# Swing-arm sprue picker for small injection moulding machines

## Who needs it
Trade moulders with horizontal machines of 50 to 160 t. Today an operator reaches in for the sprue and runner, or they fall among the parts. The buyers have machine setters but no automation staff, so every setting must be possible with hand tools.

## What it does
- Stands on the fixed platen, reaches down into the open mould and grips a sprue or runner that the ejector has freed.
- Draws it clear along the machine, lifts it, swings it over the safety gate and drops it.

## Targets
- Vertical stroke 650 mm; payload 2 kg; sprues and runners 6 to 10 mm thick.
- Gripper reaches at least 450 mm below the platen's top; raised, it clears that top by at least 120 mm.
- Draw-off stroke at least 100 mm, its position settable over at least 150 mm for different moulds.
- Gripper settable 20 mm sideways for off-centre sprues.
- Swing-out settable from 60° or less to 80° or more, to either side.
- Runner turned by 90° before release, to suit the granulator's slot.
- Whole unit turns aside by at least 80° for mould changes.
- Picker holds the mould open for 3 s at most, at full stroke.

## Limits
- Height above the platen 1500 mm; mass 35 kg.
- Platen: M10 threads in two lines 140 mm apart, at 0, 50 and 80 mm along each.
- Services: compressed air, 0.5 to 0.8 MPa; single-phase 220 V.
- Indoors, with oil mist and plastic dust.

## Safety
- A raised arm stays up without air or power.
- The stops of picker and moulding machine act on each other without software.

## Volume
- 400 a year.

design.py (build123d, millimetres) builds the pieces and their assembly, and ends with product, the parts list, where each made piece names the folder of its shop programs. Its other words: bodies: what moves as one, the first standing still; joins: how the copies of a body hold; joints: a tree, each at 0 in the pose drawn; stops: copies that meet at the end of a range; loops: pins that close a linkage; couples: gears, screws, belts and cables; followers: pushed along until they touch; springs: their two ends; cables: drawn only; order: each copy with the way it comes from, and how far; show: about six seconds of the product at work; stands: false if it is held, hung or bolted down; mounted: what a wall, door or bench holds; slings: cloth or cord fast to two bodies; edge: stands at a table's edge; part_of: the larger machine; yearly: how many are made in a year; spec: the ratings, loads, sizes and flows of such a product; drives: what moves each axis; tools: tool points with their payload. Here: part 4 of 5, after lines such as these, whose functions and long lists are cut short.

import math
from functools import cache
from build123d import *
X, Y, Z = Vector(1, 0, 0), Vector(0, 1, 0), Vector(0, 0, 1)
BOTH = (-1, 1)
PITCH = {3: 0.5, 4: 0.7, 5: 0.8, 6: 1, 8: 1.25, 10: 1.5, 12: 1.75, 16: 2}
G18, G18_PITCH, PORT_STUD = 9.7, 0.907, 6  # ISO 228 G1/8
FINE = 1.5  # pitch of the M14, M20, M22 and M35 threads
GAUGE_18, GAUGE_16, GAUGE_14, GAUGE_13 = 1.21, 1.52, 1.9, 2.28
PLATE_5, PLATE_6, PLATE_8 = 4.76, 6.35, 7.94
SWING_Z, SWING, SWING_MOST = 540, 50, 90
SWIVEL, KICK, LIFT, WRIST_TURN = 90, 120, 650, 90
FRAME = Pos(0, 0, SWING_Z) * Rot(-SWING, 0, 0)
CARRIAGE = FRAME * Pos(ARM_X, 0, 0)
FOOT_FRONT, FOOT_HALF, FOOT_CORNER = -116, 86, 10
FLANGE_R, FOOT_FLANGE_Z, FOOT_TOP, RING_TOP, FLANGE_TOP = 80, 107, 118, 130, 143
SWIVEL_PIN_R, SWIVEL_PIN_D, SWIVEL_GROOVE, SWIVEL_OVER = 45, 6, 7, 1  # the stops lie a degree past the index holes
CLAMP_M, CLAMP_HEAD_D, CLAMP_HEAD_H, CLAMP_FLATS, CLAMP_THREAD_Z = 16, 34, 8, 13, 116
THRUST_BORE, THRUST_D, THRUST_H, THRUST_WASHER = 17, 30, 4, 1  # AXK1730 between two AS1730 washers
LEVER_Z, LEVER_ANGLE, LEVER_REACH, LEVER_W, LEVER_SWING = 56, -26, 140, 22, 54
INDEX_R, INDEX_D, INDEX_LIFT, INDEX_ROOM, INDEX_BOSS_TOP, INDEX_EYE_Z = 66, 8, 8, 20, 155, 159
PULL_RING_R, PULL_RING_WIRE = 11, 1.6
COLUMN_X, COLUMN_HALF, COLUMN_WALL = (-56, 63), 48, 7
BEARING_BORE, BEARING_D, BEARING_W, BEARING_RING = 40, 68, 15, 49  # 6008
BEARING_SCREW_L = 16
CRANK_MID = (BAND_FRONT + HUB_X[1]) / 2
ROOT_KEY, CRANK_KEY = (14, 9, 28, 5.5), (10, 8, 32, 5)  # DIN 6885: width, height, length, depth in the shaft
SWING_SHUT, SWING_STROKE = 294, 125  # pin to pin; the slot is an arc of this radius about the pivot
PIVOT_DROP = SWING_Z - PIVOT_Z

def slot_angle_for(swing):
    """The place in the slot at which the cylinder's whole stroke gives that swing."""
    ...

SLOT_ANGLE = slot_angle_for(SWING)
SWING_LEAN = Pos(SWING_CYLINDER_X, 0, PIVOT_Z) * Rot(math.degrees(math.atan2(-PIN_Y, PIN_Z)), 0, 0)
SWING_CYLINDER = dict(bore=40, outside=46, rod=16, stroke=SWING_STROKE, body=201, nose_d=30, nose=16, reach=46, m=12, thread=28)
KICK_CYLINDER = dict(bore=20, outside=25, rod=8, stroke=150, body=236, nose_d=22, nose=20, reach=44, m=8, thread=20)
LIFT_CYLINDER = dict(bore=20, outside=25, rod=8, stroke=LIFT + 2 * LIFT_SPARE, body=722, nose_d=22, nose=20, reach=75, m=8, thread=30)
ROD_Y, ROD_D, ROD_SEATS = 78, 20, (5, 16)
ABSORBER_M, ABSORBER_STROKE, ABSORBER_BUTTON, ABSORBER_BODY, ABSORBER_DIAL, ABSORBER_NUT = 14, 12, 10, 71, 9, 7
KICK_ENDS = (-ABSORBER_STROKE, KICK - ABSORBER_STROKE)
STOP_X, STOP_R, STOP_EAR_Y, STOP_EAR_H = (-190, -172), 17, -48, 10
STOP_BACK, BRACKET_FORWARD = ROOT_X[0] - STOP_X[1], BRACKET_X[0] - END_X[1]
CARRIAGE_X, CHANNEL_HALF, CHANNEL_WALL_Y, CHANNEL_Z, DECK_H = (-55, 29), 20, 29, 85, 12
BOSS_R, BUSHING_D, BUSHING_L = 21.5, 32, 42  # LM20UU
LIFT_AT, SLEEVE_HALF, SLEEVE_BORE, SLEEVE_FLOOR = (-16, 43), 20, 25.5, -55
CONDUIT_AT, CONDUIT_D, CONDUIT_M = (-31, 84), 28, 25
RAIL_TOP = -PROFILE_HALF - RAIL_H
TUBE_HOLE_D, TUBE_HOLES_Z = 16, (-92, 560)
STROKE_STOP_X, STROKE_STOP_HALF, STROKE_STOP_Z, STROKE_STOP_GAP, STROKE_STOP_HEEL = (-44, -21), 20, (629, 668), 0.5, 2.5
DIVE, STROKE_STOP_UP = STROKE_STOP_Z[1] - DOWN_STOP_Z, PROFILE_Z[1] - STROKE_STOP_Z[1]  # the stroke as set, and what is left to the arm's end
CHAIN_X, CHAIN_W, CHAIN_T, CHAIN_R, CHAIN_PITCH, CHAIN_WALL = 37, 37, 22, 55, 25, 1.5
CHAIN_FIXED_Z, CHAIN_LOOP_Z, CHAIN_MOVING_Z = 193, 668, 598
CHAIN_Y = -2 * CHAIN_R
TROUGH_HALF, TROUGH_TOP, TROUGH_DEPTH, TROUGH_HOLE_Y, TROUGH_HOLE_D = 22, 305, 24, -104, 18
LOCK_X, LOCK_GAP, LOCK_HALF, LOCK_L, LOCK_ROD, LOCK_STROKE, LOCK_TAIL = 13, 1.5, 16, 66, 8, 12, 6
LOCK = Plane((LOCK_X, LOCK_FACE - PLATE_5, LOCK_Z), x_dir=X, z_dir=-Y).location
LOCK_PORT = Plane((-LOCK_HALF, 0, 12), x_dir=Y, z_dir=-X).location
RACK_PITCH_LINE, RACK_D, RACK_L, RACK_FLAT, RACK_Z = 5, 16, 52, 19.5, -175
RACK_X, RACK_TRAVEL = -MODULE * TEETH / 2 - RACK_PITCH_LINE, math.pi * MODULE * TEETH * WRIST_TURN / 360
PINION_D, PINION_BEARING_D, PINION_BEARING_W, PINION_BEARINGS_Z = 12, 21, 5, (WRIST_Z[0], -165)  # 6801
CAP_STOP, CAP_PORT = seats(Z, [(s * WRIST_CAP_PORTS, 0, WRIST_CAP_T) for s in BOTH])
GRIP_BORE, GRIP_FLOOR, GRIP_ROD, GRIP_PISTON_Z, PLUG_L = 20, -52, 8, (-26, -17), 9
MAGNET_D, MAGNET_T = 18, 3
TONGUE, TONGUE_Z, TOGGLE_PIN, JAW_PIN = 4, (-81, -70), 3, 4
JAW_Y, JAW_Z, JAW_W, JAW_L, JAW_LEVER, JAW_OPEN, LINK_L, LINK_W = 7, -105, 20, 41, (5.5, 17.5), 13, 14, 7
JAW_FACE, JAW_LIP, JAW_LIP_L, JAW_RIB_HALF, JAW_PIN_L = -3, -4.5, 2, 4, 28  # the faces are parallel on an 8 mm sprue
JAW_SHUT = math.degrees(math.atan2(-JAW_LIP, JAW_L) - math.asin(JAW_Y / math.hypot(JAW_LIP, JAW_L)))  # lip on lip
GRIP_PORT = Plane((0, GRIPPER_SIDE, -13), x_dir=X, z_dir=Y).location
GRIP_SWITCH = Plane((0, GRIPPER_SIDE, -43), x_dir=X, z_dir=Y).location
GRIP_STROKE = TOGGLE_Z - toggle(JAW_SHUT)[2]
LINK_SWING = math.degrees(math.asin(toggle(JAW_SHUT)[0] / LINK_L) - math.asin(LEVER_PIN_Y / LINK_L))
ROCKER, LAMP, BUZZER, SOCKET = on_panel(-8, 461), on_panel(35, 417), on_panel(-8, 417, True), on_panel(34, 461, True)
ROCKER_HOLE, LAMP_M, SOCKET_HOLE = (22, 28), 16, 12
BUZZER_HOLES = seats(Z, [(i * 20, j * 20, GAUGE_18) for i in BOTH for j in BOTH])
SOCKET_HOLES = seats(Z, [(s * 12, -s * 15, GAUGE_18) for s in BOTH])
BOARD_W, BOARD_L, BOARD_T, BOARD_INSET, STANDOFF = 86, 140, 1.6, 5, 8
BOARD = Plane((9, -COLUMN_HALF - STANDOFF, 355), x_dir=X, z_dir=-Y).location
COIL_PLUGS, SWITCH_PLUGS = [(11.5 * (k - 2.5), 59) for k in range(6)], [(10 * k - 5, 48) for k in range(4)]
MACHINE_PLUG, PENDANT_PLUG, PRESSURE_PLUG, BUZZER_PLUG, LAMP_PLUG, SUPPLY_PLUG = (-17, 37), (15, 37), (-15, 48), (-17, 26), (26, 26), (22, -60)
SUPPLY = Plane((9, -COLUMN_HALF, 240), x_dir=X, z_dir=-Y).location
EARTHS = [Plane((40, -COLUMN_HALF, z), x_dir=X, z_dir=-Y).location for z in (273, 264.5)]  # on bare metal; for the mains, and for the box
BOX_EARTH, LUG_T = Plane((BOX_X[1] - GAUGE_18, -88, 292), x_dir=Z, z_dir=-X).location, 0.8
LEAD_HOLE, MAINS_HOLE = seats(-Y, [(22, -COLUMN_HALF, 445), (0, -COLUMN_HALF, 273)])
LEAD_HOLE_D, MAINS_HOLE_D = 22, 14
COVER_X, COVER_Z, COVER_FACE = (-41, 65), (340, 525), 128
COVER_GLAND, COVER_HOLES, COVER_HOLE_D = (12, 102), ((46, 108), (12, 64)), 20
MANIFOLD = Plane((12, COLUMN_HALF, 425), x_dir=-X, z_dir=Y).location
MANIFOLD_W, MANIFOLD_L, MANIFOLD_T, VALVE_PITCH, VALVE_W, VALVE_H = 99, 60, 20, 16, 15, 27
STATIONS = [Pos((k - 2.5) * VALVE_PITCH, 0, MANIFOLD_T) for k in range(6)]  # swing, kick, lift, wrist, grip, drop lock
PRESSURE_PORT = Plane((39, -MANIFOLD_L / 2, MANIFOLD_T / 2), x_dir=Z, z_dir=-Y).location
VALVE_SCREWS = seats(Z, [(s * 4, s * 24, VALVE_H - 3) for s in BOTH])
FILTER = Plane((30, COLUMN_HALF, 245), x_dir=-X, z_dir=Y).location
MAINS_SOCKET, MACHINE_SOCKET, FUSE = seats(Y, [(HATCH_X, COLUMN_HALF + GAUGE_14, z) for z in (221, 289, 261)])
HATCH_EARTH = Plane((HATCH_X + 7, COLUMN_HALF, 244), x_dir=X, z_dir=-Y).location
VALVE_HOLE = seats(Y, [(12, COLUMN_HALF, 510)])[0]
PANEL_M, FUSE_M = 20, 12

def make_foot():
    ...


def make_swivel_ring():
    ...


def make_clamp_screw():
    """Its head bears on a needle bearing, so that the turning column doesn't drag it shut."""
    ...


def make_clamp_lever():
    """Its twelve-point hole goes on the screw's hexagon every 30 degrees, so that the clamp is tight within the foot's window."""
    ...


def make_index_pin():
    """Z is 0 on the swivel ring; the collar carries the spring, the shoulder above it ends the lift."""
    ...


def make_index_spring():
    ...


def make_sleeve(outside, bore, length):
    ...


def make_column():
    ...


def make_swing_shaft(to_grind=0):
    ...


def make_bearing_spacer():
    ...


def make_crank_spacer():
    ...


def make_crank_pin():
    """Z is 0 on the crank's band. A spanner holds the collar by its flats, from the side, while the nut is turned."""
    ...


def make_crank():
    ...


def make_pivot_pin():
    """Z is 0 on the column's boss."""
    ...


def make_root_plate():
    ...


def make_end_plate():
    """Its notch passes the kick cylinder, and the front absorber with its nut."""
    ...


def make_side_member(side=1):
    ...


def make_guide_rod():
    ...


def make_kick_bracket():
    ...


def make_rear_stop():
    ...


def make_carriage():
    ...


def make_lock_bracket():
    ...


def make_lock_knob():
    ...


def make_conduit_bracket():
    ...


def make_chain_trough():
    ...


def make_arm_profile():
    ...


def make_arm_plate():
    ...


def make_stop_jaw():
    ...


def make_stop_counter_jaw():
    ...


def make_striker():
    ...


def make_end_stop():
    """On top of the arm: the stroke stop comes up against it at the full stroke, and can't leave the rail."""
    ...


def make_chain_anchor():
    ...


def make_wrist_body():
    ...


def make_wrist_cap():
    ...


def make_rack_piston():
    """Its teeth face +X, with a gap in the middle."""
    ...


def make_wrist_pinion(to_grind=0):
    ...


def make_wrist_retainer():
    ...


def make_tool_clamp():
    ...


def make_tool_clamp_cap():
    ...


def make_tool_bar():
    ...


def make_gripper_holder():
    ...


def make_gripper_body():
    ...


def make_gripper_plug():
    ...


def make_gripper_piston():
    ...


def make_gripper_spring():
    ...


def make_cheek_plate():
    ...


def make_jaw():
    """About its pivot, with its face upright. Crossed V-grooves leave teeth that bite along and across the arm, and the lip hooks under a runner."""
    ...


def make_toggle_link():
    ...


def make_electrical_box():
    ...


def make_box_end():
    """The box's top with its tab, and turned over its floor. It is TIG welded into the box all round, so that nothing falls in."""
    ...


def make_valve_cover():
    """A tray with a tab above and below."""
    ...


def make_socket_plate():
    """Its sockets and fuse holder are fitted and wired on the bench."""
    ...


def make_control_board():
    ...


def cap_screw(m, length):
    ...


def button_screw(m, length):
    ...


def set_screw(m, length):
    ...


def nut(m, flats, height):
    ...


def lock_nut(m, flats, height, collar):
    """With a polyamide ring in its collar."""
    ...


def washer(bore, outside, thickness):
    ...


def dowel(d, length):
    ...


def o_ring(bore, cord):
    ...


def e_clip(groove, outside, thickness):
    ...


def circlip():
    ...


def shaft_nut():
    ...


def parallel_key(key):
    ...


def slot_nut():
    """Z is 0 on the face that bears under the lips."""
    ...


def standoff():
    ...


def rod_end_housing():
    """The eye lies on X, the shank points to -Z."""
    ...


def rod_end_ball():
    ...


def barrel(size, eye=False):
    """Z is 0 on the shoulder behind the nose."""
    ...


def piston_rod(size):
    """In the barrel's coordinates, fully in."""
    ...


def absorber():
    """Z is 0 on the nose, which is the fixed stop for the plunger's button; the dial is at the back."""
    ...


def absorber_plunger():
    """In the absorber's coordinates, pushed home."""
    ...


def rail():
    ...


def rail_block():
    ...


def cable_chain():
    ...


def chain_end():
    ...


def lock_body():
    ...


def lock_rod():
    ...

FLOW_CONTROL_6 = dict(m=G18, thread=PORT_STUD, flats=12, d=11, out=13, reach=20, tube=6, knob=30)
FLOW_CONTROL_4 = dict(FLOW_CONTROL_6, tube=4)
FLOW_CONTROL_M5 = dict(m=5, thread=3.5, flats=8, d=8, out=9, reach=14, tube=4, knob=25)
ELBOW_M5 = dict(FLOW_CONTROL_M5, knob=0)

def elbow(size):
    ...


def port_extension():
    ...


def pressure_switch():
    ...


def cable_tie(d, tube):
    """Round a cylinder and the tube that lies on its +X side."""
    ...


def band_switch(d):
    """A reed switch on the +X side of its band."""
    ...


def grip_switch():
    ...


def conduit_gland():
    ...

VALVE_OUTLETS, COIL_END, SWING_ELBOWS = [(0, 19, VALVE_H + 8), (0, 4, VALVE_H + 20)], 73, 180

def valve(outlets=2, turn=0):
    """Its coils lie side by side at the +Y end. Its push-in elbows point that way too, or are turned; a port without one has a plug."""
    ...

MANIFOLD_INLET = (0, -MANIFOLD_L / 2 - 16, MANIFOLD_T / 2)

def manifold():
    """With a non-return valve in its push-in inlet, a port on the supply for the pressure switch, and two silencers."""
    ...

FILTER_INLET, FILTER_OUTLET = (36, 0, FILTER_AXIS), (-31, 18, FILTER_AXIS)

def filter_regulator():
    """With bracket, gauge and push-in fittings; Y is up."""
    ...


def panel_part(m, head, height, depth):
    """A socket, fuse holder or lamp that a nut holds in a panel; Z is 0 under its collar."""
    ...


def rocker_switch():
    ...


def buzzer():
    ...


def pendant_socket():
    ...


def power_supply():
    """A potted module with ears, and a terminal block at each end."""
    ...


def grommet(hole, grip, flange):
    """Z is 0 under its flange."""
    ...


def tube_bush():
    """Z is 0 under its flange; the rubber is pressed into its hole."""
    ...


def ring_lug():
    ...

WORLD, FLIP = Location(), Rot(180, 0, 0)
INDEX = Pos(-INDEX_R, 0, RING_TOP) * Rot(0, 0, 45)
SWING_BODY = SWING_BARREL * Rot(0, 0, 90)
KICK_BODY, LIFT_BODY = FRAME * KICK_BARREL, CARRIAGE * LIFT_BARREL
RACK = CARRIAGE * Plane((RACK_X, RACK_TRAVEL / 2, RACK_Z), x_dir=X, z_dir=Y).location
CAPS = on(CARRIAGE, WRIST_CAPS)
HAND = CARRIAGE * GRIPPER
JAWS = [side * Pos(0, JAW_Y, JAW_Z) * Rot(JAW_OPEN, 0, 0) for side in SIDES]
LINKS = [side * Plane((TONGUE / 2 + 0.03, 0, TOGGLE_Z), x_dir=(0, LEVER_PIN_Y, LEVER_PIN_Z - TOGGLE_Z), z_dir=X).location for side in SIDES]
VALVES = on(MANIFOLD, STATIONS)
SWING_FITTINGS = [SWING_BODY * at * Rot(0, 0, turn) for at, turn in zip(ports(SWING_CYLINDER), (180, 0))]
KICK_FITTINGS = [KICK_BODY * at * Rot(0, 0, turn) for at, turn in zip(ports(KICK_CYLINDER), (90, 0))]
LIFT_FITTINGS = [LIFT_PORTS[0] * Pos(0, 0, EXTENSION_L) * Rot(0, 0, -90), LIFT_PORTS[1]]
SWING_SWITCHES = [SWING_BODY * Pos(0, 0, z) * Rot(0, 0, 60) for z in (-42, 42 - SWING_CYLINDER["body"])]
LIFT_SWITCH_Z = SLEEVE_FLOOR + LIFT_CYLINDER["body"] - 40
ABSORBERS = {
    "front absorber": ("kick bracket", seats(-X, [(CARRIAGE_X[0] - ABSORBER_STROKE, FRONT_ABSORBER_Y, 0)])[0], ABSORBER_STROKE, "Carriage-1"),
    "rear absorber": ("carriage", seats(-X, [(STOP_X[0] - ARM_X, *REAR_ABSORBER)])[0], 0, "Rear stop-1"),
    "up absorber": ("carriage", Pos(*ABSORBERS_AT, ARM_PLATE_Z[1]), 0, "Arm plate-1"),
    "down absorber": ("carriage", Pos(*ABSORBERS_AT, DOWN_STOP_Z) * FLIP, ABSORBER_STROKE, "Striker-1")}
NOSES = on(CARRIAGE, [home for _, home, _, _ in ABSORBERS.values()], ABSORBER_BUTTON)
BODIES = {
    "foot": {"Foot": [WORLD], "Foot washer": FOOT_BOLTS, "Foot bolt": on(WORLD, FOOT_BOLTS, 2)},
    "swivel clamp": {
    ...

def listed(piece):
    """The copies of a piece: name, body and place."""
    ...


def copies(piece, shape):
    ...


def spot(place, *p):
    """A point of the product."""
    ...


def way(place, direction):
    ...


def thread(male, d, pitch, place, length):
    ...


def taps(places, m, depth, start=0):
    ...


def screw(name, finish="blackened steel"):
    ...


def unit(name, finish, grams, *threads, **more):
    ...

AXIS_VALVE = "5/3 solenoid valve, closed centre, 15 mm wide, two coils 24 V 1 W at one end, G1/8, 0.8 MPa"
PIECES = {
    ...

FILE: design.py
    "Lamp nut": unit("indicator nut M16 x 1", "zinc steel", 2, thread(False, LAMP_M, 1, Pos(0, 0, 6), 6)),
    "Buzzer": unit("panel buzzer 24 V 30 mA", "black plastic", 22, *taps(BUZZER_HOLES, 3, 5, GAUGE_18)),
    "Pendant socket": unit("keyed nine-pole panel socket, 30 V 2 A", "black plastic", 15, *taps(SOCKET_HOLES, 3, 4, GAUGE_18)),
    "Panel screw": screw("ISO7380 M3x6", "zinc steel"),
    "Standoff": unit("hexagon standoff M3 x 8, male and female", "brass", 2, thread(True, 3, PITCH[3], WORLD, 6),
                     thread(False, 3, PITCH[3], Pos(0, 0, STANDOFF), 6)),

    "Board screw": screw("ISO7380 M3x6", "zinc steel"),
    "Power supply": unit("potted power supply 230 V to 24 V 1.3 A, 30 W, screw terminals", "black plastic", 130),
    "Supply screw": screw("ISO7380 M3x10", "zinc steel"),
    "Earth lug": unit("crimp ring terminal M4, 1.5 mm2", "brass", 1),
    "Earth screw": screw("ISO7380 M4x8", "zinc steel"),
    "Earth nut": {"bought": "ISO4032 M4"},
    "Lead grommet": unit("rubber grommet for a 22 mm hole in a 7 mm wall", "black rubber", 1.5, material="rubber"),
    "Mains grommet": unit("rubber grommet for a 14 mm hole in a 7 mm wall", "black rubber", 1, material="rubber"),
    "Trough grommet": unit("rubber grommet for an 18 mm hole", "black rubber", 1, material="rubber"),
    "Tube bush": unit("push-in rubber grommet for a 16 mm hole", "black rubber", 0.5, material="rubber"),
    "Mains socket": unit("keyed three-pole mains inlet M20 x 1.5, 250 V 10 A", "black plastic", 25, thread(True, PANEL_M, FINE, WORLD, 9)),
    "Machine socket": unit("keyed twelve-pole interface socket M20 x 1.5, 30 V 2 A", "black plastic", 25, thread(True, PANEL_M, FINE, WORLD, 9)),
    "Fuse holder": unit("panel fuse holder M12 x 1 with fuse 250 V T1A", "black plastic", 8, thread(True, FUSE_M, 1, WORLD, 9)),
    "Socket nut": unit("panel nut M20 x 1.5", "zinc steel", 5, thread(False, PANEL_M, FINE, Pos(0, 0, 5), 5)),
    "Fuse nut": unit("panel nut M12 x 1", "black plastic", 1, thread(False, FUSE_M, 1, Pos(0, 0, 5), 5)),
    "Socket plate screw": screw("ISO7380 M4x8", "zinc steel"),
    "Manifold": unit("six-station manifold with non-return 8 mm inlet and silencers", "aluminium", 290, thread(False, G18, G18_PITCH, PRESSURE_PORT, 7),
                     *taps([station * at for station in STATIONS for at in VALVE_SCREWS], 3, 8, VALVE_H - 3)),
    "Manifold screw": screw("ISO4762 M5x20"),
    "Pressure switch": unit("pressure switch G1/8, closed above 0.35 MPa, 24 V 1 A", "brass", 35, thread(True, G18, G18_PITCH, WORLD, PORT_STUD)),
    "Swing valve": unit(AXIS_VALVE, "aluminium", 115),
    "Valve": unit(AXIS_VALVE, "aluminium", 115),
    "Grip valve": unit("5/2 solenoid valve, 15 mm wide, two coils 24 V 1 W at one end, one outlet plugged, G1/8, 0.8 MPa", "aluminium", 105),
    "Lock valve": unit("5/2 solenoid valve, spring return, 15 mm wide, coil 24 V 1 W, one outlet plugged, G1/8, 0.8 MPa", "aluminium", 90),
    "Valve screw": screw("ISO4762 M3x30"),
    "Filter regulator": unit("filter regulator G1/4 with gauge and bracket, 0.05 to 0.85 MPa", "dark grey paint", 300),
    "Filter screw": screw("ISO4762 M5x10"),
    "Cover screw": screw("ISO4762 M4x8"),
    "Cover bush": unit("rubber grommet for a 20 mm hole", "black rubber", 1, material="rubber"),
}


# ==== Tubes and leads
def through(body, place, *points):
    return [(body, (place * Pos(p)).position) for p in points]


def fixed(*points):
    return through("column", WORLD, *points)


def riding(*points):
    return through("carriage", CARRIAGE, *points)


def on_arm(*points):
    return through("arm", CARRIAGE, *points)


def into(body, fitting, size, run):
    """The last corner before an elbow, and the tube's end in it."""
    return through(body, fitting, (size["reach"] + run, 0, size["out"]), (size["reach"] - 5, 0, size["out"]))


def beside(path, x, y):
    """A path that keeps its distance from one which starts along Z of a frame: x and y are that frame's."""
    ways = [(b - a).normalized() for (_, a), (_, b) in zip(path, path[1:])]
    offset = Vector(x, y, 0).rotate(Axis.X, -SWING * (path[0][0] != "column"))
    moved = []
    for (body, p), u, v in zip(path, [ways[0], *ways], [*ways, ways[-1]]):
        lean = offset.dot(v) / (1 + u.dot(v))
        moved.append((body, p + offset - u * lean))
        offset -= (u + v) * lean
    return moved


def cable(d, path, finish="black plastic"):
    """Straight runs, with each corner rounded as widely as its legs allow."""
    legs = [b - a for (_, a), (_, b) in zip(path, path[1:])]
    ways = [leg.normalized() for leg in legs]
    room = [min(leg.length / (2 if 0 < k < len(legs) - 1 else 1), 60) for k, leg in enumerate(legs)]
    stations = [(*path[0], ways[0])]
    for k, (body, p) in enumerate(path[1:-1]):
        run = min(room[k:k + 2])
        stations += [(body, p - ways[k] * run, ways[k]), (body, p + ways[k + 1] * run, ways[k + 1])]
    stations.append((*path[-1], ways[-1]))
    apart = [s for s, after in zip(stations, stations[1:]) if (after[1] - s[1]).length > 1.5] + stations[-1:]
    return {"d": d, "finish": finish, "through": [[body, spot(Pos(p)), way(WORLD, u)] for body, p, u in apart]}


def from_valve(station, port, rise=14):
    x, y, z = VALVE_OUTLETS[port]
    return through("column", VALVES[station] * Rot(0, 0, SWING_ELBOWS * (station == 0)), (x, y - 5, z), (x, y + rise, z))


def conduit(start, end):
    """From a height in the valve cover, over the column's head, to a height on the carriage."""
    return fixed((*COVER_GLAND, start), (*COVER_GLAND, 628), (-55, 175, 765)) + riding((54, 42, 372), (*CONDUIT_AT, 292), (*CONDUIT_AT, end))


def in_conduit(x, y, end=56, start=COVER_Z[1] - 34):
    return beside(conduit(start, end), x, y)


def in_chain(x, y):
    """Round the front of the carriage, through the chain and down inside the arm."""
    low, high = TUBE_HOLES_Z[0] - 2, TUBE_HOLES_Z[1] + 2
    top = CHAIN_LOOP_Z + CHAIN_R
    return beside(riding((-80, 38, 5), (-80, 38, -50), (-74, 2, -108), (-72, -52, -78), (-76, -54, 45), (-12, -84, 60), (CHAIN_X, TROUGH_HOLE_Y, 92),
                         (CHAIN_X, TROUGH_HOLE_Y, 145), (CHAIN_X, CHAIN_Y, 180))
                  + on_arm((CHAIN_X, CHAIN_Y, top), (CHAIN_X, 0, top), (CHAIN_X, 0, high), (1, 0, high), (1, 0, low), (CHAIN_X, 0, low),
                           (CHAIN_X, 0, -130)), x, y)


def to_carriage_front(x, y, a, b, start=COVER_Z[1] - 34):
    return in_conduit(x, y, 52, start) + beside(riding((-80, 38, 44), (-80, 38, 5)), a, b)[:1] + in_chain(a, b)[1:]


def plug(at, stand_off):
    """The last corner before a plug on the board, and the plug."""
    return through("column", BOARD, (*at, stand_off), (*at, BOARD_T + 7))


def through_column(place, at, stand_off):
    """From the valve cover, under the shaft, to a plug."""
    x, z = place
    inlet, outlet = VALVE_HOLE.position + Vector(x, 0, z), LEAD_HOLE.position + Vector(x, 0, z)
    return fixed(inlet + Y * 18, inlet - Y * 18, outlet + Y * 22, outlet - Y * (STANDOFF + stand_off)) + plug(at, stand_off)


def coil_lead(valve, place, at):
    """A common core, and one for each coil."""
    rise = VALVE_HOLE.position.Z + place[1] - MANIFOLD.position.Z
    return cable(2.8, through("column", valve, (0, COIL_END, 13), (0, rise, 13)) + through_column(place, at, 17))


def swing_switch_lead(switch, side, place, at):
    x, y = COVER_HOLES[0]
    out = SWING_CYLINDER["outside"] / 2 + 4
    inside = fixed((x + side * 5.5, y, 312), (x + side * 5.5, y, 360), (x + side * 6, 123, 385), (x + side * 6, 123, 470),
                   (x - 8, 95, VALVE_HOLE.position.Z + place[1]))
    return cable(3, through("swing barrel", switch, (out, 0, side * 11), (out, 0, side * 30)) + fixed((76, 60, 285)) + inside + through_column(place, at, 19))


def swing_tube(port, fitting, side):
    x, y = COVER_HOLES[0]
    return cable(6, from_valve(0, port, 20) + fixed((x, y + side * 3.1, 368), (x, y + side * 3.1, 316), (100, y + side * 3.1, 316 - 10 * port),
                                                    (100, 70, 268 + 22 * port)) + into("swing barrel", fitting, FLOW_CONTROL_6, 45))


def switch_tab(x, z, lane):
    """From low in the box, up in front of the board, to a tab of the mains switch."""
    tab = (ROCKER * Pos(x, z, -26)).position
    return fixed((lane, -80, 300), (lane, -80, 420), (lane, -60, 436), (tab.X, -60, tab.Z), tab)


SOCKET_BACK = MAINS_SOCKET.position - Y * 20
FUSE_BACK = FUSE.position - Y * 30
MAINS_WAY, MAINS_SLACK = MAINS_HOLE.position, Vector(34, -4, 185)
TERMINAL_X, LUG_END = 40, Pos(-12, 0, 2.5)
SWITCH_PLACES, COIL_PLACES, PRESSURE_PLACE = [(3.5 * k - 5.25, -5) for k in range(4)], [(3 * k - 7.5, -1.5) for k in range(6)], (-6, 2.5)
SWITCH_LEAD_Z = VALVE_HOLE.position.Z + SWITCH_PLACES[0][1]
WRIST_FITTINGS = [cap * CAP_PORT for cap in CAPS]

# Air, 0.49 MPa: hose, filter regulator, non-return valve, manifold with pressure switch and six valves. Without current the valves of swing, kick, lift
#   and wrist close both ports, so each axis stands on its trapped air; the grip valve keeps its side, and the lock valve vents the drop lock.
#   The pressure switch opens at 0.35 MPa, so the lock's pin is out before the arm can sink (0.18 MPa; 0.29 with 2 kg and the absorber's spring).
#   After a start the controller fills the cylinders in short pulses, and lifts a raised arm off the pin before it draws the pin back.
# Mains, 220 V 0.3 A: inlet, fuse T1A in the live core, two-pole switch, power supply. The earth core has its own screw in the column; box and socket plate
#   have their own leads. In the column the cores lie in one sleeve, with slack to lift the socket plate off.
# 24 V 1.3 A: power supply to the board. Its 5 V rail feeds the controller.
#   Stop chain: the moulding machine's stop contact, the pressure switch, the pendant's stop button, and a relay that holds itself once start is pressed.
#   It feeds the valves and both permit relays. The stop button's second pole goes to the machine's own stop chain.
#   Outputs: eleven coils of 42 mA, lamp, buzzer, and the two permits. Mould closing also needs a relay that only the arm-up or swung-out switch pulls in.
#   Inputs: two swing switches, arm up, grip, two from the machine, and the stop chain.
CABLES = [
    cable(CONDUIT_D, conduit(COVER_Z[1] + 14, CHANNEL_Z + PLATE_5 + 14)),
    cable(8, through("column", FILTER, FILTER_INLET)
          + fixed((-80, 80, 245), (-128, 80, 296), (-98, 80, 332), (-64, 80, 307))),  # its free end goes to the shop's air
    cable(8, through("column", FILTER, FILTER_OUTLET) + fixed((61, 80, 298), (12, 62, 320)) + through("column", MANIFOLD, MANIFOLD_INLET)),
    swing_tube(0, SWING_FITTINGS[1], -1), swing_tube(1, SWING_FITTINGS[0], 1),
    cable(4, from_valve(1, 0) + in_conduit(4.6, -5) + riding((-78, 92, 58), (-84, 92, 125)) + through("kick bracket", CARRIAGE, (-122, 56, 110))
          + into("kick bracket", KICK_FITTINGS[0], FLOW_CONTROL_4, 30)),
    cable(4, from_valve(1, 1) + in_conduit(4.6, 5) + riding((-72, 96, 54), (-80, 98, 132))
          + through("kick bracket", CARRIAGE, (-126, 60, 116), (-128, 50, 36), (-140, 0, 14.6), (-290, 0, 14.6))
          + into("kick bracket", KICK_FITTINGS[1], FLOW_CONTROL_4, 11)),
    cable(6, from_valve(2, 0) + in_conduit(3.1, 0, 42) + riding((48, 56, 42), (48, 56, -30), (30, 92, -45))
          + into("carriage", LIFT_FITTINGS[0], FLOW_CONTROL_6, 29)),
    cable(6, from_valve(2, 1) + in_conduit(-3.1, 0, 48) + riding((-31.6, LIFT_AT[1], 48), (-31.6, LIFT_AT[1], 580))
          + into("carriage", LIFT_FITTINGS[1], FLOW_CONTROL_6, 18)),
    *(cable(4, from_valve(3, k) + to_carriage_front(-4.6, 5 * s, 2.1, 2.1 * s) + on_arm((CHAIN_X - 4, s * 14, -158))
            + into("arm", WRIST_FITTINGS[k], FLOW_CONTROL_M5, 20)) for k, s in enumerate(BOTH)),
    cable(4, from_valve(4, 0) + to_carriage_front(0, -4.2, -2.1, -2.1) + on_arm((44, 22, -150), (40, 60, -205))
          + into("wrist", HAND * GRIP_PORT, ELBOW_M5, 20)),
    cable(4, from_valve(5, 0) + in_conduit(0, 4.2)
          + riding((-86, 42, 44), (-86, 42, -50), (-80, 0, -115), (-78, -58, -82), (-60, -62, -60), (-30, -65, -70))
          + into("carriage", CARRIAGE * LOCK * LOCK_PORT, ELBOW_M5, 34)),
    cable(3, (through_column(SWITCH_PLACES[0], SWITCH_PLUGS[0], 19)[::-1] + to_carriage_front(-7.8, 0, -2.1, 2.1, SWITCH_LEAD_Z)
              + on_arm((48, 22, -150), (42, 66, -210))
              + through("wrist", HAND * GRIP_SWITCH, (32, -6, 6), (4, -6, 6)))),
    cable(3, (through_column(SWITCH_PLACES[1], SWITCH_PLUGS[1], 19)[::-1] + in_conduit(7.8, 0, 62, SWITCH_LEAD_Z)
              + riding((-8, 57, 62), (-8, 57, LIFT_SWITCH_Z - 11)))),
    *(swing_switch_lead(SWING_SWITCHES[k], s, SWITCH_PLACES[2 + k], SWITCH_PLUGS[2 + k]) for k, s in enumerate(BOTH)),
    *(coil_lead(valve, place, at) for valve, place, at in zip(VALVES[::-1], COIL_PLACES, COIL_PLUGS)),
    cable(2.5, through("column", MANIFOLD * PRESSURE_PORT, (8, 0, 30), (64, 0, 30)) + fixed((-27, 122, 480), (-10, 95, VALVE_HOLE.position.Z + PRESSURE_PLACE[1]))
          + through_column(PRESSURE_PLACE, PRESSURE_PLUG, 19)),
    cable(6, through("column", MACHINE_SOCKET, (0, 0, -20), (0, 0, -55))
          + fixed((30, 15, 270), LEAD_HOLE.position + Vector(0, 44, 5), LEAD_HOLE.position + Vector(0, -33, 5)) + plug(MACHINE_PLUG, 25)),
    cable(4, through("column", SOCKET, (0, -8, -14), (0, -22, -14), (-13, -38, -14)) + plug(PENDANT_PLUG, 31)),
    cable(2.5, through("column", LAMP, (0, -6.5, -21)) + plug(LAMP_PLUG, 25)),
    cable(2.5, through("column", BUZZER, (0, -21, -11)) + plug(BUZZER_PLUG, 34)),
    cable(2, fixed(SOCKET_BACK + Vector(-4, 0, 3), SOCKET_BACK + Vector(-4, -22, 3), FUSE_BACK + Vector(0, -12, -3), FUSE_BACK - Z * 3), "brown plastic"),
    cable(2, fixed(FUSE_BACK + Z * 3, FUSE_BACK + Vector(0, -22, 3), MAINS_SLACK - X * 3, MAINS_WAY + Vector(-3, 25, 0), MAINS_WAY + Vector(-3, -30, 0))
          + switch_tab(-5, -6, -28), "brown plastic"),
    cable(2, fixed(SOCKET_BACK - Z * 4, SOCKET_BACK + Vector(0, -22, -4), MAINS_SLACK, MAINS_WAY + Vector(0, 25, 3), MAINS_WAY + Vector(0, -30, 3))
          + switch_tab(5, -6, -25), "blue plastic"),
    cable(2, fixed(SOCKET_BACK + Vector(4, 0, 2), SOCKET_BACK + Vector(4, -22, 2), MAINS_SLACK + X * 3, MAINS_WAY + Vector(3, 25, 0), MAINS_WAY + Vector(3, -16, 0),
                   (16, -64, MAINS_WAY.Z), (16, -50.5, MAINS_WAY.Z), (EARTHS[0] * LUG_END).position), "green plastic"),
    cable(2, fixed(SOCKET_BACK + Vector(4, 0, 4), SOCKET_BACK + Vector(4, -14, 4))
          + through("column", HATCH_EARTH, (-20, 0, 32), (-20, 0, 2.5), LUG_END.position), "green plastic"),
    cable(2, through("column", EARTHS[1], LUG_END.position, (-28, 0, 2.5), (-28, 0, 40)) + through("column", BOX_EARTH, (-28, 0, 2.5), LUG_END.position),
          "green plastic"),
    *(cable(2, through("column", SUPPLY, (-TERMINAL_X, 4 * s, 17), (-TERMINAL_X, 4 * s, 34)) + switch_tab(5 * s, 6, -33 + 1.5 * s), finish) for s,
      finish in zip(BOTH, ("brown plastic", "blue plastic"))),
    *(cable(2, through("column", SUPPLY, (TERMINAL_X, 4 * s, 17), (TERMINAL_X, 4 * s, 34)) + plug((SUPPLY_PLUG[0] + 2 * s, SUPPLY_PLUG[1]), 26), finish) for s,
      finish in zip(BOTH, ("red plastic", "black plastic"))),
]


# ==== Order of assembly
def named(*items):
    """Copies by name; a piece's name stands for all its copies."""
    return [name for item in items for name in ([n for n, _, _ in listed(item)] or [item])]


def put(frame, direction, travel, *items):
    return {"put": named(*items), "from": way(frame, direction), "travel": travel}


def first(*items):
    return {"put": named(*items)}


def axial(travel, *items):
    """Screws, nuts and washers, each along its own axis; those that point alike go in one step."""
    steps = {}
    for item in items:
        for name, _, at in listed(item) or [c for c in listed(item.rpartition("-")[0]) if c[0] == item]:
            steps.setdefault((item, tuple(round(v, 4) + 0 for v in way(at, Z))), (at, []))[1].append(name)
    return [put(at, Z, travel, *names) for at, names in steps.values()]


def group(name, *steps):
    return {"group": name, "steps": [s for step in steps for s in (step if isinstance(step, list) else [step])]}


F = FRAME
ORDER = group(
    "robot",
    group("ring", first("Swivel ring"), put(WORLD, -Z, 20, "Swivel stop pin")),
    group("bored column", first("Column"), put(WORLD, -X, 30, "Circlip-1"), put(WORLD, X, 30, "Circlip-2")),
    group("shaft", first("Swing shaft"), put(F, X, 220, "Shaft bearing inner ring-1", "Shaft bearing outer ring-1"), put(F, X, 200, "Bearing spacer")),
    group("swing cylinder", first("Swing cylinder", "Swing piston rod"), put(SWING_BODY, Z, 360, "Swing switch-2"), put(SWING_BODY, Z, 240, "Swing switch-1"),
          axial(15, "Swing flow control"),
          put(SWING_BODY, Z, 40, "Rod end nut"), put(SWING_BODY, Z, 40, "Rod end", "Rod end ball"),
          put(WORLD, X, 30, "Crank pin"), axial(20, "Rod end washer", "Rod end screw")),
    group("root", first("Root plate"), put(F, -X, 30, "Guide rod"), axial(45, "Root screw")),
    group("rack", first("Rack piston"), put(F, Y, 15, "Piston seal-2")),
    group("pinion", first("Wrist pinion"), put(F, -Z, 40, "Pinion bearing inner ring-1", "Pinion bearing outer ring-1")),
    group("wrist", first("Wrist body"), put(F, -Z, 40, "Pinion bearing inner ring-2", "Pinion bearing outer ring-2"), put(F, Y, 80, "@rack"),
          {**put(F, -Y, 35, "Piston seal-1"), "aside": {name: way(F, -Y * 19) for name in ("Rack piston-1", "Piston seal-2")}}, put(F, -Z, 40, "@pinion"),
          put(F, -Z, 35, "Wrist retainer"), axial(35, "Retainer screw"),
          axial(20, "Cap seal", "Wrist cap", "Cap screw", "Wrist stop screw", "Wrist stop nut", "Wrist flow control")),
    group("arm", first("Arm profile"), put(F, -X, 30, "Rail"), axial(30, "Rail screw"), put(F, -Z, 240, "Rail block-2"), put(F, -Z, 140, "Rail block-1"),
          put(F, -Z, 30, "Arm plate"), axial(30, "Arm plate screw"), put(F, -Z, 30, "@wrist"), axial(30, "Wrist screw")),
    group("lift cylinder", first("Lift cylinder", "Lift piston rod"), *(put(F, Z, 400, f"Lift tie-{k}") for k in (1, 2, 3)), put(F, Z, 70, "Arm-up switch"),
          axial(15, "Lift flow control-2")),
    group("lock", first("Lock cylinder", "Lock pin"), axial(15, "Elbow-1")),
    group("conduit end", first("Conduit bracket"), axial(20, "Conduit gland-2", "Gland nut-2")),
    group("carriage", first("Carriage"), put(F, -X, 50, "Ball bushing-1", "Ball bushing-2"), put(F, X, 50, "Ball bushing-3", "Ball bushing-4"),
          axial(15, "Bushing washer", "Bushing screw"),
          put(F, -Y, 60, "Lock bracket"), axial(60, "Lock bracket screw"), put(F, Z, 60, "@conduit end"), axial(50, "Conduit bracket screw"),
          put(F, Z, 280, "@lift cylinder"), put(F, -Z, 90, "Lift cylinder nut"), axial(40, "Port extension", "Lift flow control-1"),
          put(F, -Z, 40, "Lift rod nut-1"), put(F, -Z, 140, "Shock absorber-3", "Absorber plunger-3"), axial(80, "Absorber nut-3"),
          put(F, Z, 100, "Shock absorber-4", "Absorber plunger-4"), axial(80, "Absorber nut-4"),
          put(F, -X, 130, "Shock absorber-2", "Absorber plunger-2"), axial(60, "Absorber nut-2"),
          put(F, -Z, 950, "@arm"), axial(25, "Block screw", "Lift rod nut-2"), put(F, -Y, 40, "@lock"), axial(80, "Lock screw"), axial(20, "Lock knob"),
          put(F, Y, 8, "Stop counter jaw"), put(F, -Y, 40, "Stop jaw"), axial(45, "Stop jaw screw"), put(F, -Y, 60, "Striker"), axial(25, "Striker screw"),
          put(F, Z, 20, "End stop"), axial(25, "End stop screw"),
          put(F, -Y, 120, "Chain trough"), axial(25, "Trough screw"), put(F, X, 50, "Chain anchor"), axial(50, "Anchor screw"),
          axial(15, "Trough grommet", "Tube bush"),
          put(F, Z, 600, "Cable chain", "Chain end"), axial(15, "Chain screw", "Chain end screw")),
    group("kick cylinder", first("Kick cylinder", "Kick piston rod"), put(F, -X, 200, "Kick tie-1"), put(F, -X, 100, "Kick tie-2"),
          axial(15, "Kick flow control")),
    group("kick bracket", first("Kick bracket"), put(F, -X, 90, "@kick cylinder"), axial(70, "Kick cylinder nut"), put(F, X, 30, "Kick rod nut"),
          put(F, -X, 100, "Shock absorber-1", "Absorber plunger-1"), axial(60, "Absorber nut-1")),
    group("plug", first("Gripper plug"), put(F, -Z, 20, "Plug seal")),
    group("piston", first("Gripper piston"), put(F, Z, 15, "Gripper seal"), put(F, -Z, 70, "Piston magnet")),
    group("rear cheek", first("Cheek plate-1"), put(F, X, 30, "Jaw pivot")),
    group("far jaw", first("Jaw-1"), put(F, X, 25, "Toggle pin-2")),
    group("near jaw", first("Jaw-2"), put(F, X, 25, "Toggle pin-3")),
    group("gripper", first("Gripper body"), put(F, Z, 60, "Gripper spring"), put(F, Z, 90, "@piston"), put(F, Z, 25, "@plug"), put(F, Z, 20, "Gripper holder"),
          axial(45, "Gripper screw"),
          put(F, X, 30, "Toggle pin-1"), put(F, X, 20, "Toggle link-1"), put(F, X, 35, "@rear cheek"), axial(15, "Cheek screw-3", "Cheek screw-4"),
          put(F, -X, 35, "@far jaw"), put(F, -X, 35, "@near jaw"), put(F, -X, 20, "Toggle link-2"), put(F, -X, 20, "Cheek plate-2"),
          axial(15, "Cheek screw-1", "Cheek screw-2"),
          axial(15, "Elbow-2", "Grip switch", "Grip switch screw")),
    group("tool", first("Tool bar"), put(F, -Y, 55, "Slot nut-1", "Slot nut-3"), put(F, Y, 55, "Slot nut-2", "Slot nut-4"), put(F, Z, 20, "Tool clamp"),
          axial(30, "Bar screw"),
          put(F, -X, 50, "@gripper"), axial(15, "Holder screw")),
    group("welded box", first("Electrical box"), put(WORLD, Z, 20, "Box end-1"), put(WORLD, -Z, 20, "Box end-2")),
    group("box", first("@welded box"), axial(35, "Mains switch", "Alarm lamp"), axial(70, "Lamp nut"), put(WORLD, Y, 70, "Buzzer", "Pendant socket"),
          axial(15, "Panel screw", "Earth screw-3", "Earth lug-3", "Earth nut-1")),
    group("socket plate", first("Socket plate"), axial(15, "Earth screw-4", "Earth lug-4", "Earth nut-2"),
          axial(40, "Mains socket", "Machine socket", "Socket nut", "Fuse holder", "Fuse nut")),
    group("manifold", first("Manifold"), axial(15, "Pressure switch")),
    group("cover", first("Valve cover"), axial(20, "Conduit gland-1", "Gland nut-1", "Cover bush")),
    first("Foot"), put(WORLD, Z, 20, "@ring"), put(WORLD, Z, 20, "Thrust bearing", "Thrust washer"), put(WORLD, Z, 95, "Clamp screw"),
    {"put": named("Clamp lever"), "path": [[0, 0, -8], [120, -30, 0]]},
    axial(70, "Lever washer", "Lever screw"),
    axial(30, "Index pin"), axial(40, "Index spring"), put(WORLD, Z, 50, "@bored column"), axial(30, "Flange washer", "Flange screw"),
    {"put": named("Pull ring"), "in_place": "opened"},
    put(WORLD, -X, 220, "@shaft"), put(WORLD, X, 90, "Shaft bearing inner ring-2", "Shaft bearing outer ring-2"), axial(70, "Crank spacer"),
    axial(20, "Bearing screw"), put(F, Z, 20, "Crank key", "Root key"),
    axial(25, "Pivot pin"), put(WORLD, X, 70, "@swing cylinder"), put(WORLD, Z, 12, "Pivot clip"),
    put(WORLD, X, 70, "Crank"), axial(25, "Shaft nut", "Crank pin washer", "Crank pin nut"),
    put(WORLD, -X, 50, "@root"), axial(70, "Root clamp screw"), put(WORLD, -X, 430, "Rear stop"), axial(30, "Rear stop screw"),
    put(WORLD, -X, 430, "@carriage"),
    put(WORLD, -X, 320, "@kick bracket"), axial(45, "Bracket screw"), put(WORLD, -X, 30, "End plate"), axial(40, "End screw"),
    put(F, -Y, 40, "Side member-1"), put(F, Y, 40, "Side member-2"), axial(15, "Member screw"),
    put(F, -Z, 30, "@tool"), put(F, -X, 25, "Tool clamp cap"), axial(30, "Tool clamp screw"),
    axial(40, "Lead grommet", "Mains grommet"), put(WORLD, Y, 40, "@socket plate"), axial(15, "Socket plate screw"), put(WORLD, Y, 40, "@manifold"),
    axial(40, "Manifold screw", "Swing valve", "Valve", "Grip valve", "Lock valve", "Valve screw"), axial(70, "Filter regulator", "Filter screw"),
    put(WORLD, Y, 90, "@cover"), axial(20, "Cover screw", "Standoff", "Control board", "Board screw", "Power supply", "Supply screw", "Earth lug-1",
                                       "Earth lug-2", "Earth screw-1", "Earth screw-2"),
    put(WORLD, -Y, 60, "@box"), axial(20, "Box screw"), axial(40, "Foot washer", "Foot bolt"),
)["steps"]

if __name__ == "__main__":
    assembly = Compound(children=[
        *copies("Foot", make_foot()),  # Foot
        *copies("Swivel ring", make_swivel_ring()),  # Swivel ring
        *copies("Clamp screw", make_clamp_screw()),  # Clamp screw
        *copies("Clamp lever", make_clamp_lever()),  # Clamp lever
        *copies("Index pin", make_index_pin()),  # Index pin
        *copies("Index spring", make_index_spring()),  # Index spring
        *copies("Column", make_column()),  # Column
        *copies("Swing shaft", make_swing_shaft()),  # Swing shaft
        *copies("Bearing spacer", make_bearing_spacer()),  # Bearing spacer
        *copies("Crank spacer", make_crank_spacer()),  # Crank spacer
        *copies("Crank", make_crank()),  # Crank
        *copies("Crank pin", make_crank_pin()),  # Crank pin
        *copies("Pivot pin", make_pivot_pin()),  # Pivot pin
        *copies("Root plate", make_root_plate()),  # Root plate
        *copies("End plate", make_end_plate()),  # End plate
        *copies("Guide rod", make_guide_rod()),  # Guide rod
        *copies("Side member", make_side_member()),  # Side member
        *copies("Kick bracket", make_kick_bracket()),  # Kick bracket
        *copies("Rear stop", make_rear_stop()),  # Rear stop
        *copies("Carriage", make_carriage()),  # Carriage
        *copies("Lock bracket", make_lock_bracket()),  # Lock bracket
        *copies("Lock knob", make_lock_knob()),  # Lock knob
        *copies("Conduit bracket", make_conduit_bracket()),  # Conduit bracket
        *copies("Chain trough", make_chain_trough()),  # Chain trough
        *copies("Chain anchor", make_chain_anchor()),  # Chain anchor
        *copies("Arm profile", make_arm_profile()),  # Arm profile
        *copies("Arm plate", make_arm_plate()),  # Arm plate
        *copies("Stop jaw", make_stop_jaw()),  # Stop jaw
        *copies("Stop counter jaw", make_stop_counter_jaw()),  # Stop counter jaw
        *copies("Striker", make_striker()),  # Striker
        *copies("Wrist body", make_wrist_body()),  # Wrist body
        *copies("Wrist cap", make_wrist_cap()),  # Wrist cap
        *copies("Rack piston", make_rack_piston()),  # Rack piston
        *copies("Wrist pinion", make_wrist_pinion()),  # Wrist pinion
        *copies("Wrist retainer", make_wrist_retainer()),  # Wrist retainer
        *copies("Tool clamp", make_tool_clamp()),  # Tool clamp
        *copies("Tool clamp cap", make_tool_clamp_cap()),  # Tool clamp cap
        *copies("Tool bar", make_tool_bar()),  # Tool bar
        *copies("Gripper holder", make_gripper_holder()),  # Gripper holder
        *copies("Gripper body", make_gripper_body()),  # Gripper body
        *copies("Gripper plug", make_gripper_plug()),  # Gripper plug
        *copies("Gripper piston", make_gripper_piston()),  # Gripper piston
        *copies("Gripper spring", make_gripper_spring()),  # Gripper spring
        *copies("Cheek plate", make_cheek_plate()),  # Cheek plate
        *copies("Jaw", make_jaw()),  # Jaw
        *copies("Toggle link", make_toggle_link()),  # Toggle link
        *copies("Electrical box", make_electrical_box()),  # Electrical box
        *copies("Valve cover", make_valve_cover()),  # Valve cover
        *copies("Control board", make_control_board()),  # Control board
        *copies("Box end", make_box_end()),  # Box end
        *copies("Socket plate", make_socket_plate()),  # Socket plate
        *copies("End stop", make_end_stop()),  # End stop
        *copies("Foot washer", washer(10.5, 20, 2)),  # Foot washer
        *copies("Foot bolt", cap_screw(10, 30)),  # Foot bolt
        *copies("Lever washer", washer(6.4, 18, 1.6)),  # Lever washer
        *copies("Lever screw", cap_screw(6, 12)),  # Lever screw
        *copies("Thrust bearing", washer(THRUST_BORE, THRUST_D, THRUST_H - THRUST_WASHER)),  # Thrust bearing
        *copies("Thrust washer", washer(THRUST_BORE, THRUST_D, THRUST_WASHER)),  # Thrust washer
        *copies("Swivel stop pin", dowel(SWIVEL_PIN_D, 16)),  # Swivel stop pin
        *copies("Flange washer", washer(10.5, 20, 2)),  # Flange washer
        *copies("Flange screw", cap_screw(10, 25)),  # Flange screw
        *copies("Pull ring", o_ring(2 * PULL_RING_R - PULL_RING_WIRE, PULL_RING_WIRE)),  # Pull ring
        *copies("Circlip", circlip()),  # Circlip
        *copies("Shaft bearing outer ring", make_sleeve(BEARING_D, BEARING_RING + 0.1, BEARING_W)),  # Shaft bearing outer ring
        *copies("Shaft bearing inner ring", make_sleeve(BEARING_RING, BEARING_BORE, BEARING_W)),  # Shaft bearing inner ring
        *copies("Bearing screw", set_screw(6, BEARING_SCREW_L)),  # Bearing screw
        *copies("Root key", parallel_key(ROOT_KEY)),  # Root key
        *copies("Crank key", parallel_key(CRANK_KEY)),  # Crank key
        *copies("Shaft nut", shaft_nut()),  # Shaft nut
        *copies("Pivot clip", e_clip(9, 18.5, 1.1)),  # Pivot clip
        *copies("Swing cylinder", barrel(SWING_CYLINDER, eye=True)),  # Swing cylinder
        *copies("Swing piston rod", piston_rod(SWING_CYLINDER)),  # Swing piston rod
        *copies("Swing switch", band_switch(SWING_CYLINDER["outside"])),  # Swing switch
        *copies("Swing flow control", elbow(FLOW_CONTROL_6)),  # Swing flow control
        *copies("Rod end nut", nut(12, 18, 6)),  # Rod end nut
        *copies("Rod end", rod_end_housing()),  # Rod end
        *copies("Rod end ball", rod_end_ball()),  # Rod end ball
        *copies("Rod end washer", washer(6.4, 18, 1.6)),  # Rod end washer
        *copies("Rod end screw", cap_screw(6, 12)),  # Rod end screw
        *copies("Crank pin washer", washer(13, 24, 2.5)),  # Crank pin washer
        *copies("Crank pin nut", lock_nut(12, 18, 10.8, 3.6)),  # Crank pin nut
        *copies("Root clamp screw", cap_screw(10, 45)),  # Root clamp screw
        *copies("Root screw", cap_screw(10, 30)),  # Root screw
        *copies("End screw", cap_screw(10, 30)),  # End screw
        *copies("Member screw", button_screw(5, 10)),  # Member screw
        *copies("Rear stop screw", cap_screw(6, 20)),  # Rear stop screw
        *copies("Bracket screw", cap_screw(5, 35)),  # Bracket screw
        *copies("Kick cylinder", barrel(KICK_CYLINDER)),  # Kick cylinder
        *copies("Kick piston rod", piston_rod(KICK_CYLINDER)),  # Kick piston rod
        *copies("Kick cylinder nut", nut(22, 27, 7)),  # Kick cylinder nut
        *copies("Kick rod nut", nut(8, 13, 4)),  # Kick rod nut
        *copies("Kick flow control", elbow(FLOW_CONTROL_4)),  # Kick flow control
        *copies("Kick tie", cable_tie(KICK_CYLINDER["outside"], 4)),  # Kick tie
        *copies("Shock absorber", absorber()),  # Shock absorber
        *copies("Absorber plunger", absorber_plunger()),  # Absorber plunger
        *copies("Absorber nut", nut(ABSORBER_M, 19, ABSORBER_NUT)),  # Absorber nut
        *copies("Ball bushing", make_sleeve(BUSHING_D, ROD_D, BUSHING_L)),  # Ball bushing
        *copies("Bushing washer", washer(4.3, 12, 1)),  # Bushing washer
        *copies("Bushing screw", button_screw(4, 8)),  # Bushing screw
        *copies("Rail", rail()),  # Rail
        *copies("Rail block", rail_block()),  # Rail block
        *copies("Rail screw", cap_screw(4, 16)),  # Rail screw
        *copies("Block screw", cap_screw(4, 12)),  # Block screw
        *copies("Lift cylinder", barrel(LIFT_CYLINDER)),  # Lift cylinder
        *copies("Lift piston rod", piston_rod(LIFT_CYLINDER)),  # Lift piston rod
        *copies("Lift cylinder nut", nut(22, 27, 7)),  # Lift cylinder nut
        *copies("Lift rod nut", nut(8, 13, 6.8)),  # Lift rod nut
        *copies("Lift flow control", elbow(FLOW_CONTROL_6)),  # Lift flow control
        *copies("Port extension", port_extension()),  # Port extension
        *copies("Lift tie", cable_tie(LIFT_CYLINDER["outside"], 6)),  # Lift tie
        *copies("Arm-up switch", band_switch(LIFT_CYLINDER["outside"])),  # Arm-up switch
        *copies("Lock bracket screw", cap_screw(5, 12)),  # Lock bracket screw
        *copies("Lock cylinder", lock_body()),  # Lock cylinder
        *copies("Lock pin", lock_rod()),  # Lock pin
        *copies("Lock screw", cap_screw(4, 60)),  # Lock screw
        *copies("Elbow", elbow(ELBOW_M5)),  # Elbow
        *copies("Conduit bracket screw", button_screw(4, 12)),  # Conduit bracket screw
        *copies("Conduit gland", conduit_gland()),  # Conduit gland
        *copies("Gland nut", nut(CONDUIT_M, 32, 6)),  # Gland nut
        *copies("Trough screw", cap_screw(5, 12)),  # Trough screw
        *copies("Cable chain", cable_chain()),  # Cable chain
        *copies("Chain end", chain_end()),  # Chain end
        *copies("Chain screw", button_screw(4, 6)),  # Chain screw
        *copies("Chain end screw", button_screw(4, 5)),  # Chain end screw
        *copies("Anchor screw", button_screw(4, 6)),  # Anchor screw
        *copies("Arm plate screw", cap_screw(5, 16)),  # Arm plate screw
        *copies("Stop jaw screw", cap_screw(6, 35)),  # Stop jaw screw
        *copies("Striker screw", cap_screw(5, 16)),  # Striker screw
        *copies("End stop screw", cap_screw(5, 16)),  # End stop screw
        *copies("Wrist screw", cap_screw(6, 20)),  # Wrist screw
        *copies("Pinion bearing outer ring", make_sleeve(PINION_BEARING_D, 15, PINION_BEARING_W)),  # Pinion bearing outer ring
        *copies("Pinion bearing inner ring", make_sleeve(14.9, PINION_D, PINION_BEARING_W)),  # Pinion bearing inner ring
        *copies("Retainer screw", button_screw(3, 8)),  # Retainer screw
        *copies("Cap seal", o_ring(16, 1.5)),  # Cap seal
        *copies("Piston seal", o_ring(13, 1.5)),  # Piston seal
        *copies("Cap screw", button_screw(3, 12)),  # Cap screw
        *copies("Wrist stop screw", set_screw(4, 16)),  # Wrist stop screw
        *copies("Wrist stop nut", nut(4, 7, 4.2)),  # Wrist stop nut
        *copies("Wrist flow control", elbow(FLOW_CONTROL_M5)),  # Wrist flow control
        *copies("Tool clamp screw", cap_screw(4, 20)),  # Tool clamp screw
        *copies("Bar screw", cap_screw(4, 10)),  # Bar screw
        *copies("Holder screw", cap_screw(4, 10)),  # Holder screw
        *copies("Slot nut", slot_nut()),  # Slot nut
        *copies("Gripper screw", cap_screw(3, 12)),  # Gripper screw
        *copies("Cheek screw", button_screw(3, 8)),  # Cheek screw
        *copies("Jaw pivot", dowel(JAW_PIN, JAW_PIN_L)),  # Jaw pivot
        *copies("Toggle pin", dowel(TOGGLE_PIN, JAW_W)),  # Toggle pin
        *copies("Gripper seal", o_ring(17, 1.5)),  # Gripper seal
        *copies("Plug seal", o_ring(18, 1.5)),  # Plug seal
        *copies("Piston magnet", make_sleeve(MAGNET_D, GRIP_ROD, MAGNET_T)),  # Piston magnet
        *copies("Grip switch", grip_switch()),  # Grip switch
        *copies("Grip switch screw", button_screw(3, 6)),  # Grip switch screw
        *copies("Box screw", cap_screw(4, 8)),  # Box screw
        *copies("Mains switch", rocker_switch()),  # Mains switch
        *copies("Alarm lamp", panel_part(LAMP_M, 20, 15, 24)),  # Alarm lamp
        *copies("Lamp nut", nut(LAMP_M, 19, 6)),  # Lamp nut
        *copies("Buzzer", buzzer()),  # Buzzer
        *copies("Pendant socket", pendant_socket()),  # Pendant socket
        *copies("Panel screw", button_screw(3, 6)),  # Panel screw
        *copies("Standoff", standoff()),  # Standoff
        *copies("Board screw", button_screw(3, 6)),  # Board screw
        *copies("Power supply", power_supply()),  # Power supply
        *copies("Supply screw", button_screw(3, 10)),  # Supply screw
        *copies("Earth lug", ring_lug()),  # Earth lug
        *copies("Earth screw", button_screw(4, 8)),  # Earth screw
        *copies("Earth nut", nut(4, 7, 3.2)),  # Earth nut
        *copies("Lead grommet", grommet(LEAD_HOLE_D, COLUMN_WALL, 3)),  # Lead grommet
        *copies("Mains grommet", grommet(MAINS_HOLE_D, COLUMN_WALL, 3)),  # Mains grommet
        *copies("Trough grommet", grommet(TROUGH_HOLE_D, GAUGE_13, 3)),  # Trough grommet
        *copies("Tube bush", tube_bush()),  # Tube bush
        *copies("Mains socket", panel_part(PANEL_M, 25, 16, 20)),  # Mains socket

        *copies("Machine socket", panel_part(PANEL_M, 25, 16, 20)),  # Machine socket
        *copies("Fuse holder", panel_part(FUSE_M, 15, 10, 30)),  # Fuse holder
        *copies("Socket nut", nut(PANEL_M, 24, 5)),  # Socket nut
        *copies("Fuse nut", nut(FUSE_M, 15, 5)),  # Fuse nut
        *copies("Socket plate screw", button_screw(4, 8)),  # Socket plate screw
        *copies("Manifold", manifold()),  # Manifold
        *copies("Manifold screw", cap_screw(5, 20)),  # Manifold screw
        *copies("Pressure switch", pressure_switch()),  # Pressure switch
        *copies("Swing valve", valve(turn=SWING_ELBOWS)),  # Swing valve
        *copies("Valve", valve()),  # Valve
        *copies("Grip valve", valve(outlets=1)),  # Grip valve
        *copies("Lock valve", valve(outlets=1)),  # Lock valve
        *copies("Valve screw", cap_screw(3, 30)),  # Valve screw
        *copies("Filter regulator", filter_regulator()),  # Filter regulator
        *copies("Filter screw", cap_screw(5, 10)),  # Filter screw
        *copies("Cover screw", cap_screw(4, 8)),  # Cover screw
        *copies("Cover bush", grommet(COVER_HOLE_D, GAUGE_18, 3)),  # Cover bush
    ])

def joint(name, kind, parent, child, place, axis, span=None, **more):
    return {"name": name, "type": kind, "on": parent, "moves": child, "at": spot(place), "axis": way(place, axis),
            **({"range": list(span)} if span else {}), **more}


def stop(name, at, *between):
    return {"joint": name, "at": at, "between": list(between)}


def push(bore, rod=0):
    """Newtons from 0.49 MPa on a piston."""
    return round(0.49 * math.pi * (bore**2 - rod**2) / 4)


PIN_FOR_90 = slot_angle_for(SWING_MOST) - SLOT_ANGLE
# The rear stop is slid back by hand. Then: swing in, dive into the mould, kick forward, grip, strip, rise, swing out and turn, dive, drop and rise.
CYCLE = [({"rear stop": STOP_BACK, "drop lock": LOCK_STROKE}, 0.3), ({"swing": -SWING, "kick": STOP_BACK}, 0.8), ({"lift": DIVE}, 0.7),
         ({"kick": KICK_ENDS[0]}, 0.25), ({"grip": GRIP_STROKE}, 0.2), ({"kick": STOP_BACK}, 0.25), ({"lift": 0}, 0.7),
         ({"swing": 0, "wrist rack": -RACK_TRAVEL}, 0.8), ({"lift": DIVE}, 0.7), ({"grip": 0}, 0.2),
         ({"lift": 0, "kick": 0, "wrist rack": 0}, 0.7)]
GRIP_SPRING, LOCK_SPRING = 34, 20  # newtons at the end of the stroke

product = {
    "name": "Pneumatic swing-arm sprue picker, 650 mm",
    "yearly": 400,
    "part_of": "injection moulding machine",
    "stands": False,
    "mounted": named("Foot", "Foot bolt"),
    "edge": [-1, 0, -FOOT_FRONT + 2],
    "pieces": PIECES,
    "bodies": {body: [name for piece in pieces for name, b, _ in listed(piece) if b == body] for body, pieces in BODIES.items()},
    "joins": [
        ["Swivel stop pin-1", "Swivel ring-1", "press"], ["Pull ring-1", "Index pin-1", "linked"], ["Root plate-1", "Swing shaft-1", "clamp"],
        ["Mains switch-1", "Electrical box-1", "snap"], *([name, "Electrical box-1", "weld"] for name in named("Box end")),
        *([name, "Valve cover-1", "snap"] for name in named("Cover bush")), *([name, "Column-1", "snap"] for name in named("Lead grommet", "Mains grommet")),
        ["Trough grommet-1", "Chain trough-1", "snap"], *([name, "Arm profile-1", "press"] for name in named("Tube bush")),
        *([f"{where} bearing outer ring-{k}", seat, "press"] for where, seat in (("Shaft", "Column-1"), ("Pinion", "Wrist body-1")) for k in (1, 2)),
        *([f"{where} bearing inner ring-{k}", shaft, "press"] for where, shaft in (("Shaft", "Swing shaft-1"), ("Pinion", "Wrist pinion-1")) for k in (1, 2)),
        *([name, "Swing cylinder-1", "clamp"] for name in named("Swing switch")), ["Arm-up switch-1", "Lift cylinder-1", "clamp"],
        *([name, f"{axis} cylinder-1", "tie"] for axis in ("Kick", "Lift") for name in named(f"{axis} tie")),
        *([pin, plate, "press"] for pin in named("Jaw pivot") for plate in named("Cheek plate")),
        *([pin, seat, "press"] for pin, seat in zip(named("Toggle pin"), named("Gripper piston", "Jaw"))),
    ],
    "joints": [
        joint("swivel clamp", "screw", "foot", "swivel clamp", Pos(0, 0, FOOT_TOP), Z, (0, LEVER_SWING), pitch=PITCH[CLAMP_M]),
        joint("swivel", "hinge", "foot", "column", Pos(0, 0, FOOT_TOP), Z, (-SWIVEL_OVER, SWIVEL + SWIVEL_OVER),
              after={"swivel clamp": LEVER_SWING, "index": INDEX_LIFT}, holds_by=["Swivel ring-1", "Foot-1"]),
        joint("index", "slide", "column", "index pin", INDEX, Z, (0, INDEX_LIFT)),
        # With the pin beyond the slot's middle, the same stroke swings the arm 50 to 90 degrees to the other side; the range gives one side
        joint("swing", "hinge", "column", "frame", FRAME, -X, (-SWING, SWING_MOST - SWING), after={"swing angle": PIN_FOR_90}),
        joint("swing angle", "hinge", "frame", "crank pin", FRAME * Pos(CRANK_MID, 0, -PIVOT_DROP), X, (-2 * SLOT_ANGLE, 0), after={"swing": -SWING},
              holds_by=["Crank pin washer-1", "Crank-1"]),
        joint("swing cylinder pivot", "hinge", "column", "swing barrel", SWING_LEAN, X),
        joint("swing cylinder", "slide", "swing barrel", "swing rod", SWING_BODY, Z, (-SWING_STROKE, 0)),
        joint("rear stop", "slide", "frame", "rear stop", FRAME * Pos(sum(STOP_X) / 2, -ROD_Y, 0), X, (0, STOP_BACK), holds_by=["Rear stop-1", "Guide rod-1"]),
        joint("kick setting", "slide", "frame", "kick bracket", KICK_BODY, Z, (-BRACKET_FORWARD, 0), holds_by=["Kick bracket-1", "Guide rod-1"]),
        joint("kick", "slide", "kick bracket", "carriage", KICK_BODY, Z, KICK_ENDS, after={"rear stop": STOP_BACK, "kick setting": STOP_BACK - KICK_ENDS[1]}),
        joint("drop lock", "slide", "carriage", "lock pin", CARRIAGE * LOCK, Z, (0, LOCK_STROKE)),
        joint("lift", "slide", "carriage", "arm", CARRIAGE, -Z, (0, LIFT), after={"drop lock": LOCK_STROKE, "stroke stop": STROKE_STOP_UP}),
        joint("stroke stop", "slide", "arm", "stroke stop", CARRIAGE * Pos(RAIL_TOP, 0, STROKE_STOP_Z[0]), Z, (-DIVE, STROKE_STOP_UP),
              holds_by=["Stop jaw-1", "Rail-1"]),
        *(joint(name, "slide", body, name, nose, Z, (out - ABSORBER_STROKE, out)) for (name, (body, _, out, _)), nose in zip(ABSORBERS.items(), NOSES)),
        joint("wrist", "hinge", "arm", "wrist", CARRIAGE * Pos(0, 0, RACK_Z), Z, (0, WRIST_TURN)),
        joint("wrist rack", "slide", "arm", "rack", RACK, Z, (-RACK_TRAVEL, 0)),
        joint("grip", "slide", "wrist", "gripper piston", HAND, -Z, (0, GRIP_STROKE)),
        *(joint(f"{side} jaw", "hinge", "wrist", f"{side} jaw", jaw, X, (JAW_SHUT - JAW_OPEN, 0)) for side, jaw in zip(("far", "near"), JAWS)),
        *(joint(f"{side} link", "hinge", "gripper piston", f"{side} link", link, Z, (0, LINK_SWING)) for side, link in zip(("far", "near"), LINKS)),
    ],
    "stops": [
        stop("swivel", -SWIVEL_OVER, "Swivel stop pin-1", "Foot-1"), stop("swivel", SWIVEL + SWIVEL_OVER, "Swivel stop pin-1", "Foot-1"),
        stop("index", 0, "Index pin-1", "Swivel ring-1"), stop("index", INDEX_LIFT, "Index pin-1", "Column-1"),
        stop("rear stop", 0, "Rear stop-1", "Absorber plunger-2"), stop("rear stop", STOP_BACK, "Rear stop-1", "Root plate-1"),
        stop("kick setting", -BRACKET_FORWARD, "Kick bracket-1", "End plate-1"), stop("kick setting", 0, "Absorber plunger-2", "Rear stop-1"),
        stop("kick", KICK_ENDS[0], "Carriage-1", "Absorber plunger-1"), stop("kick", KICK_ENDS[1], "Absorber plunger-2", "Rear stop-1"),
        stop("lift", 0, "Arm plate-1", "Absorber plunger-3"), stop("lift", LIFT, "Striker-1", "Absorber plunger-4"),
        stop("stroke stop", STROKE_STOP_UP, "Stop counter jaw-1", "End stop-1"),
        stop("wrist rack", 0, "Rack piston-1", "Wrist stop screw-2"), stop("wrist rack", -RACK_TRAVEL, "Rack piston-1", "Wrist stop screw-1"),
        stop("grip", 0, "Gripper piston-1", "Gripper plug-1"), stop("grip", GRIP_STROKE, "Jaw-1", "Jaw-2"),
    ],
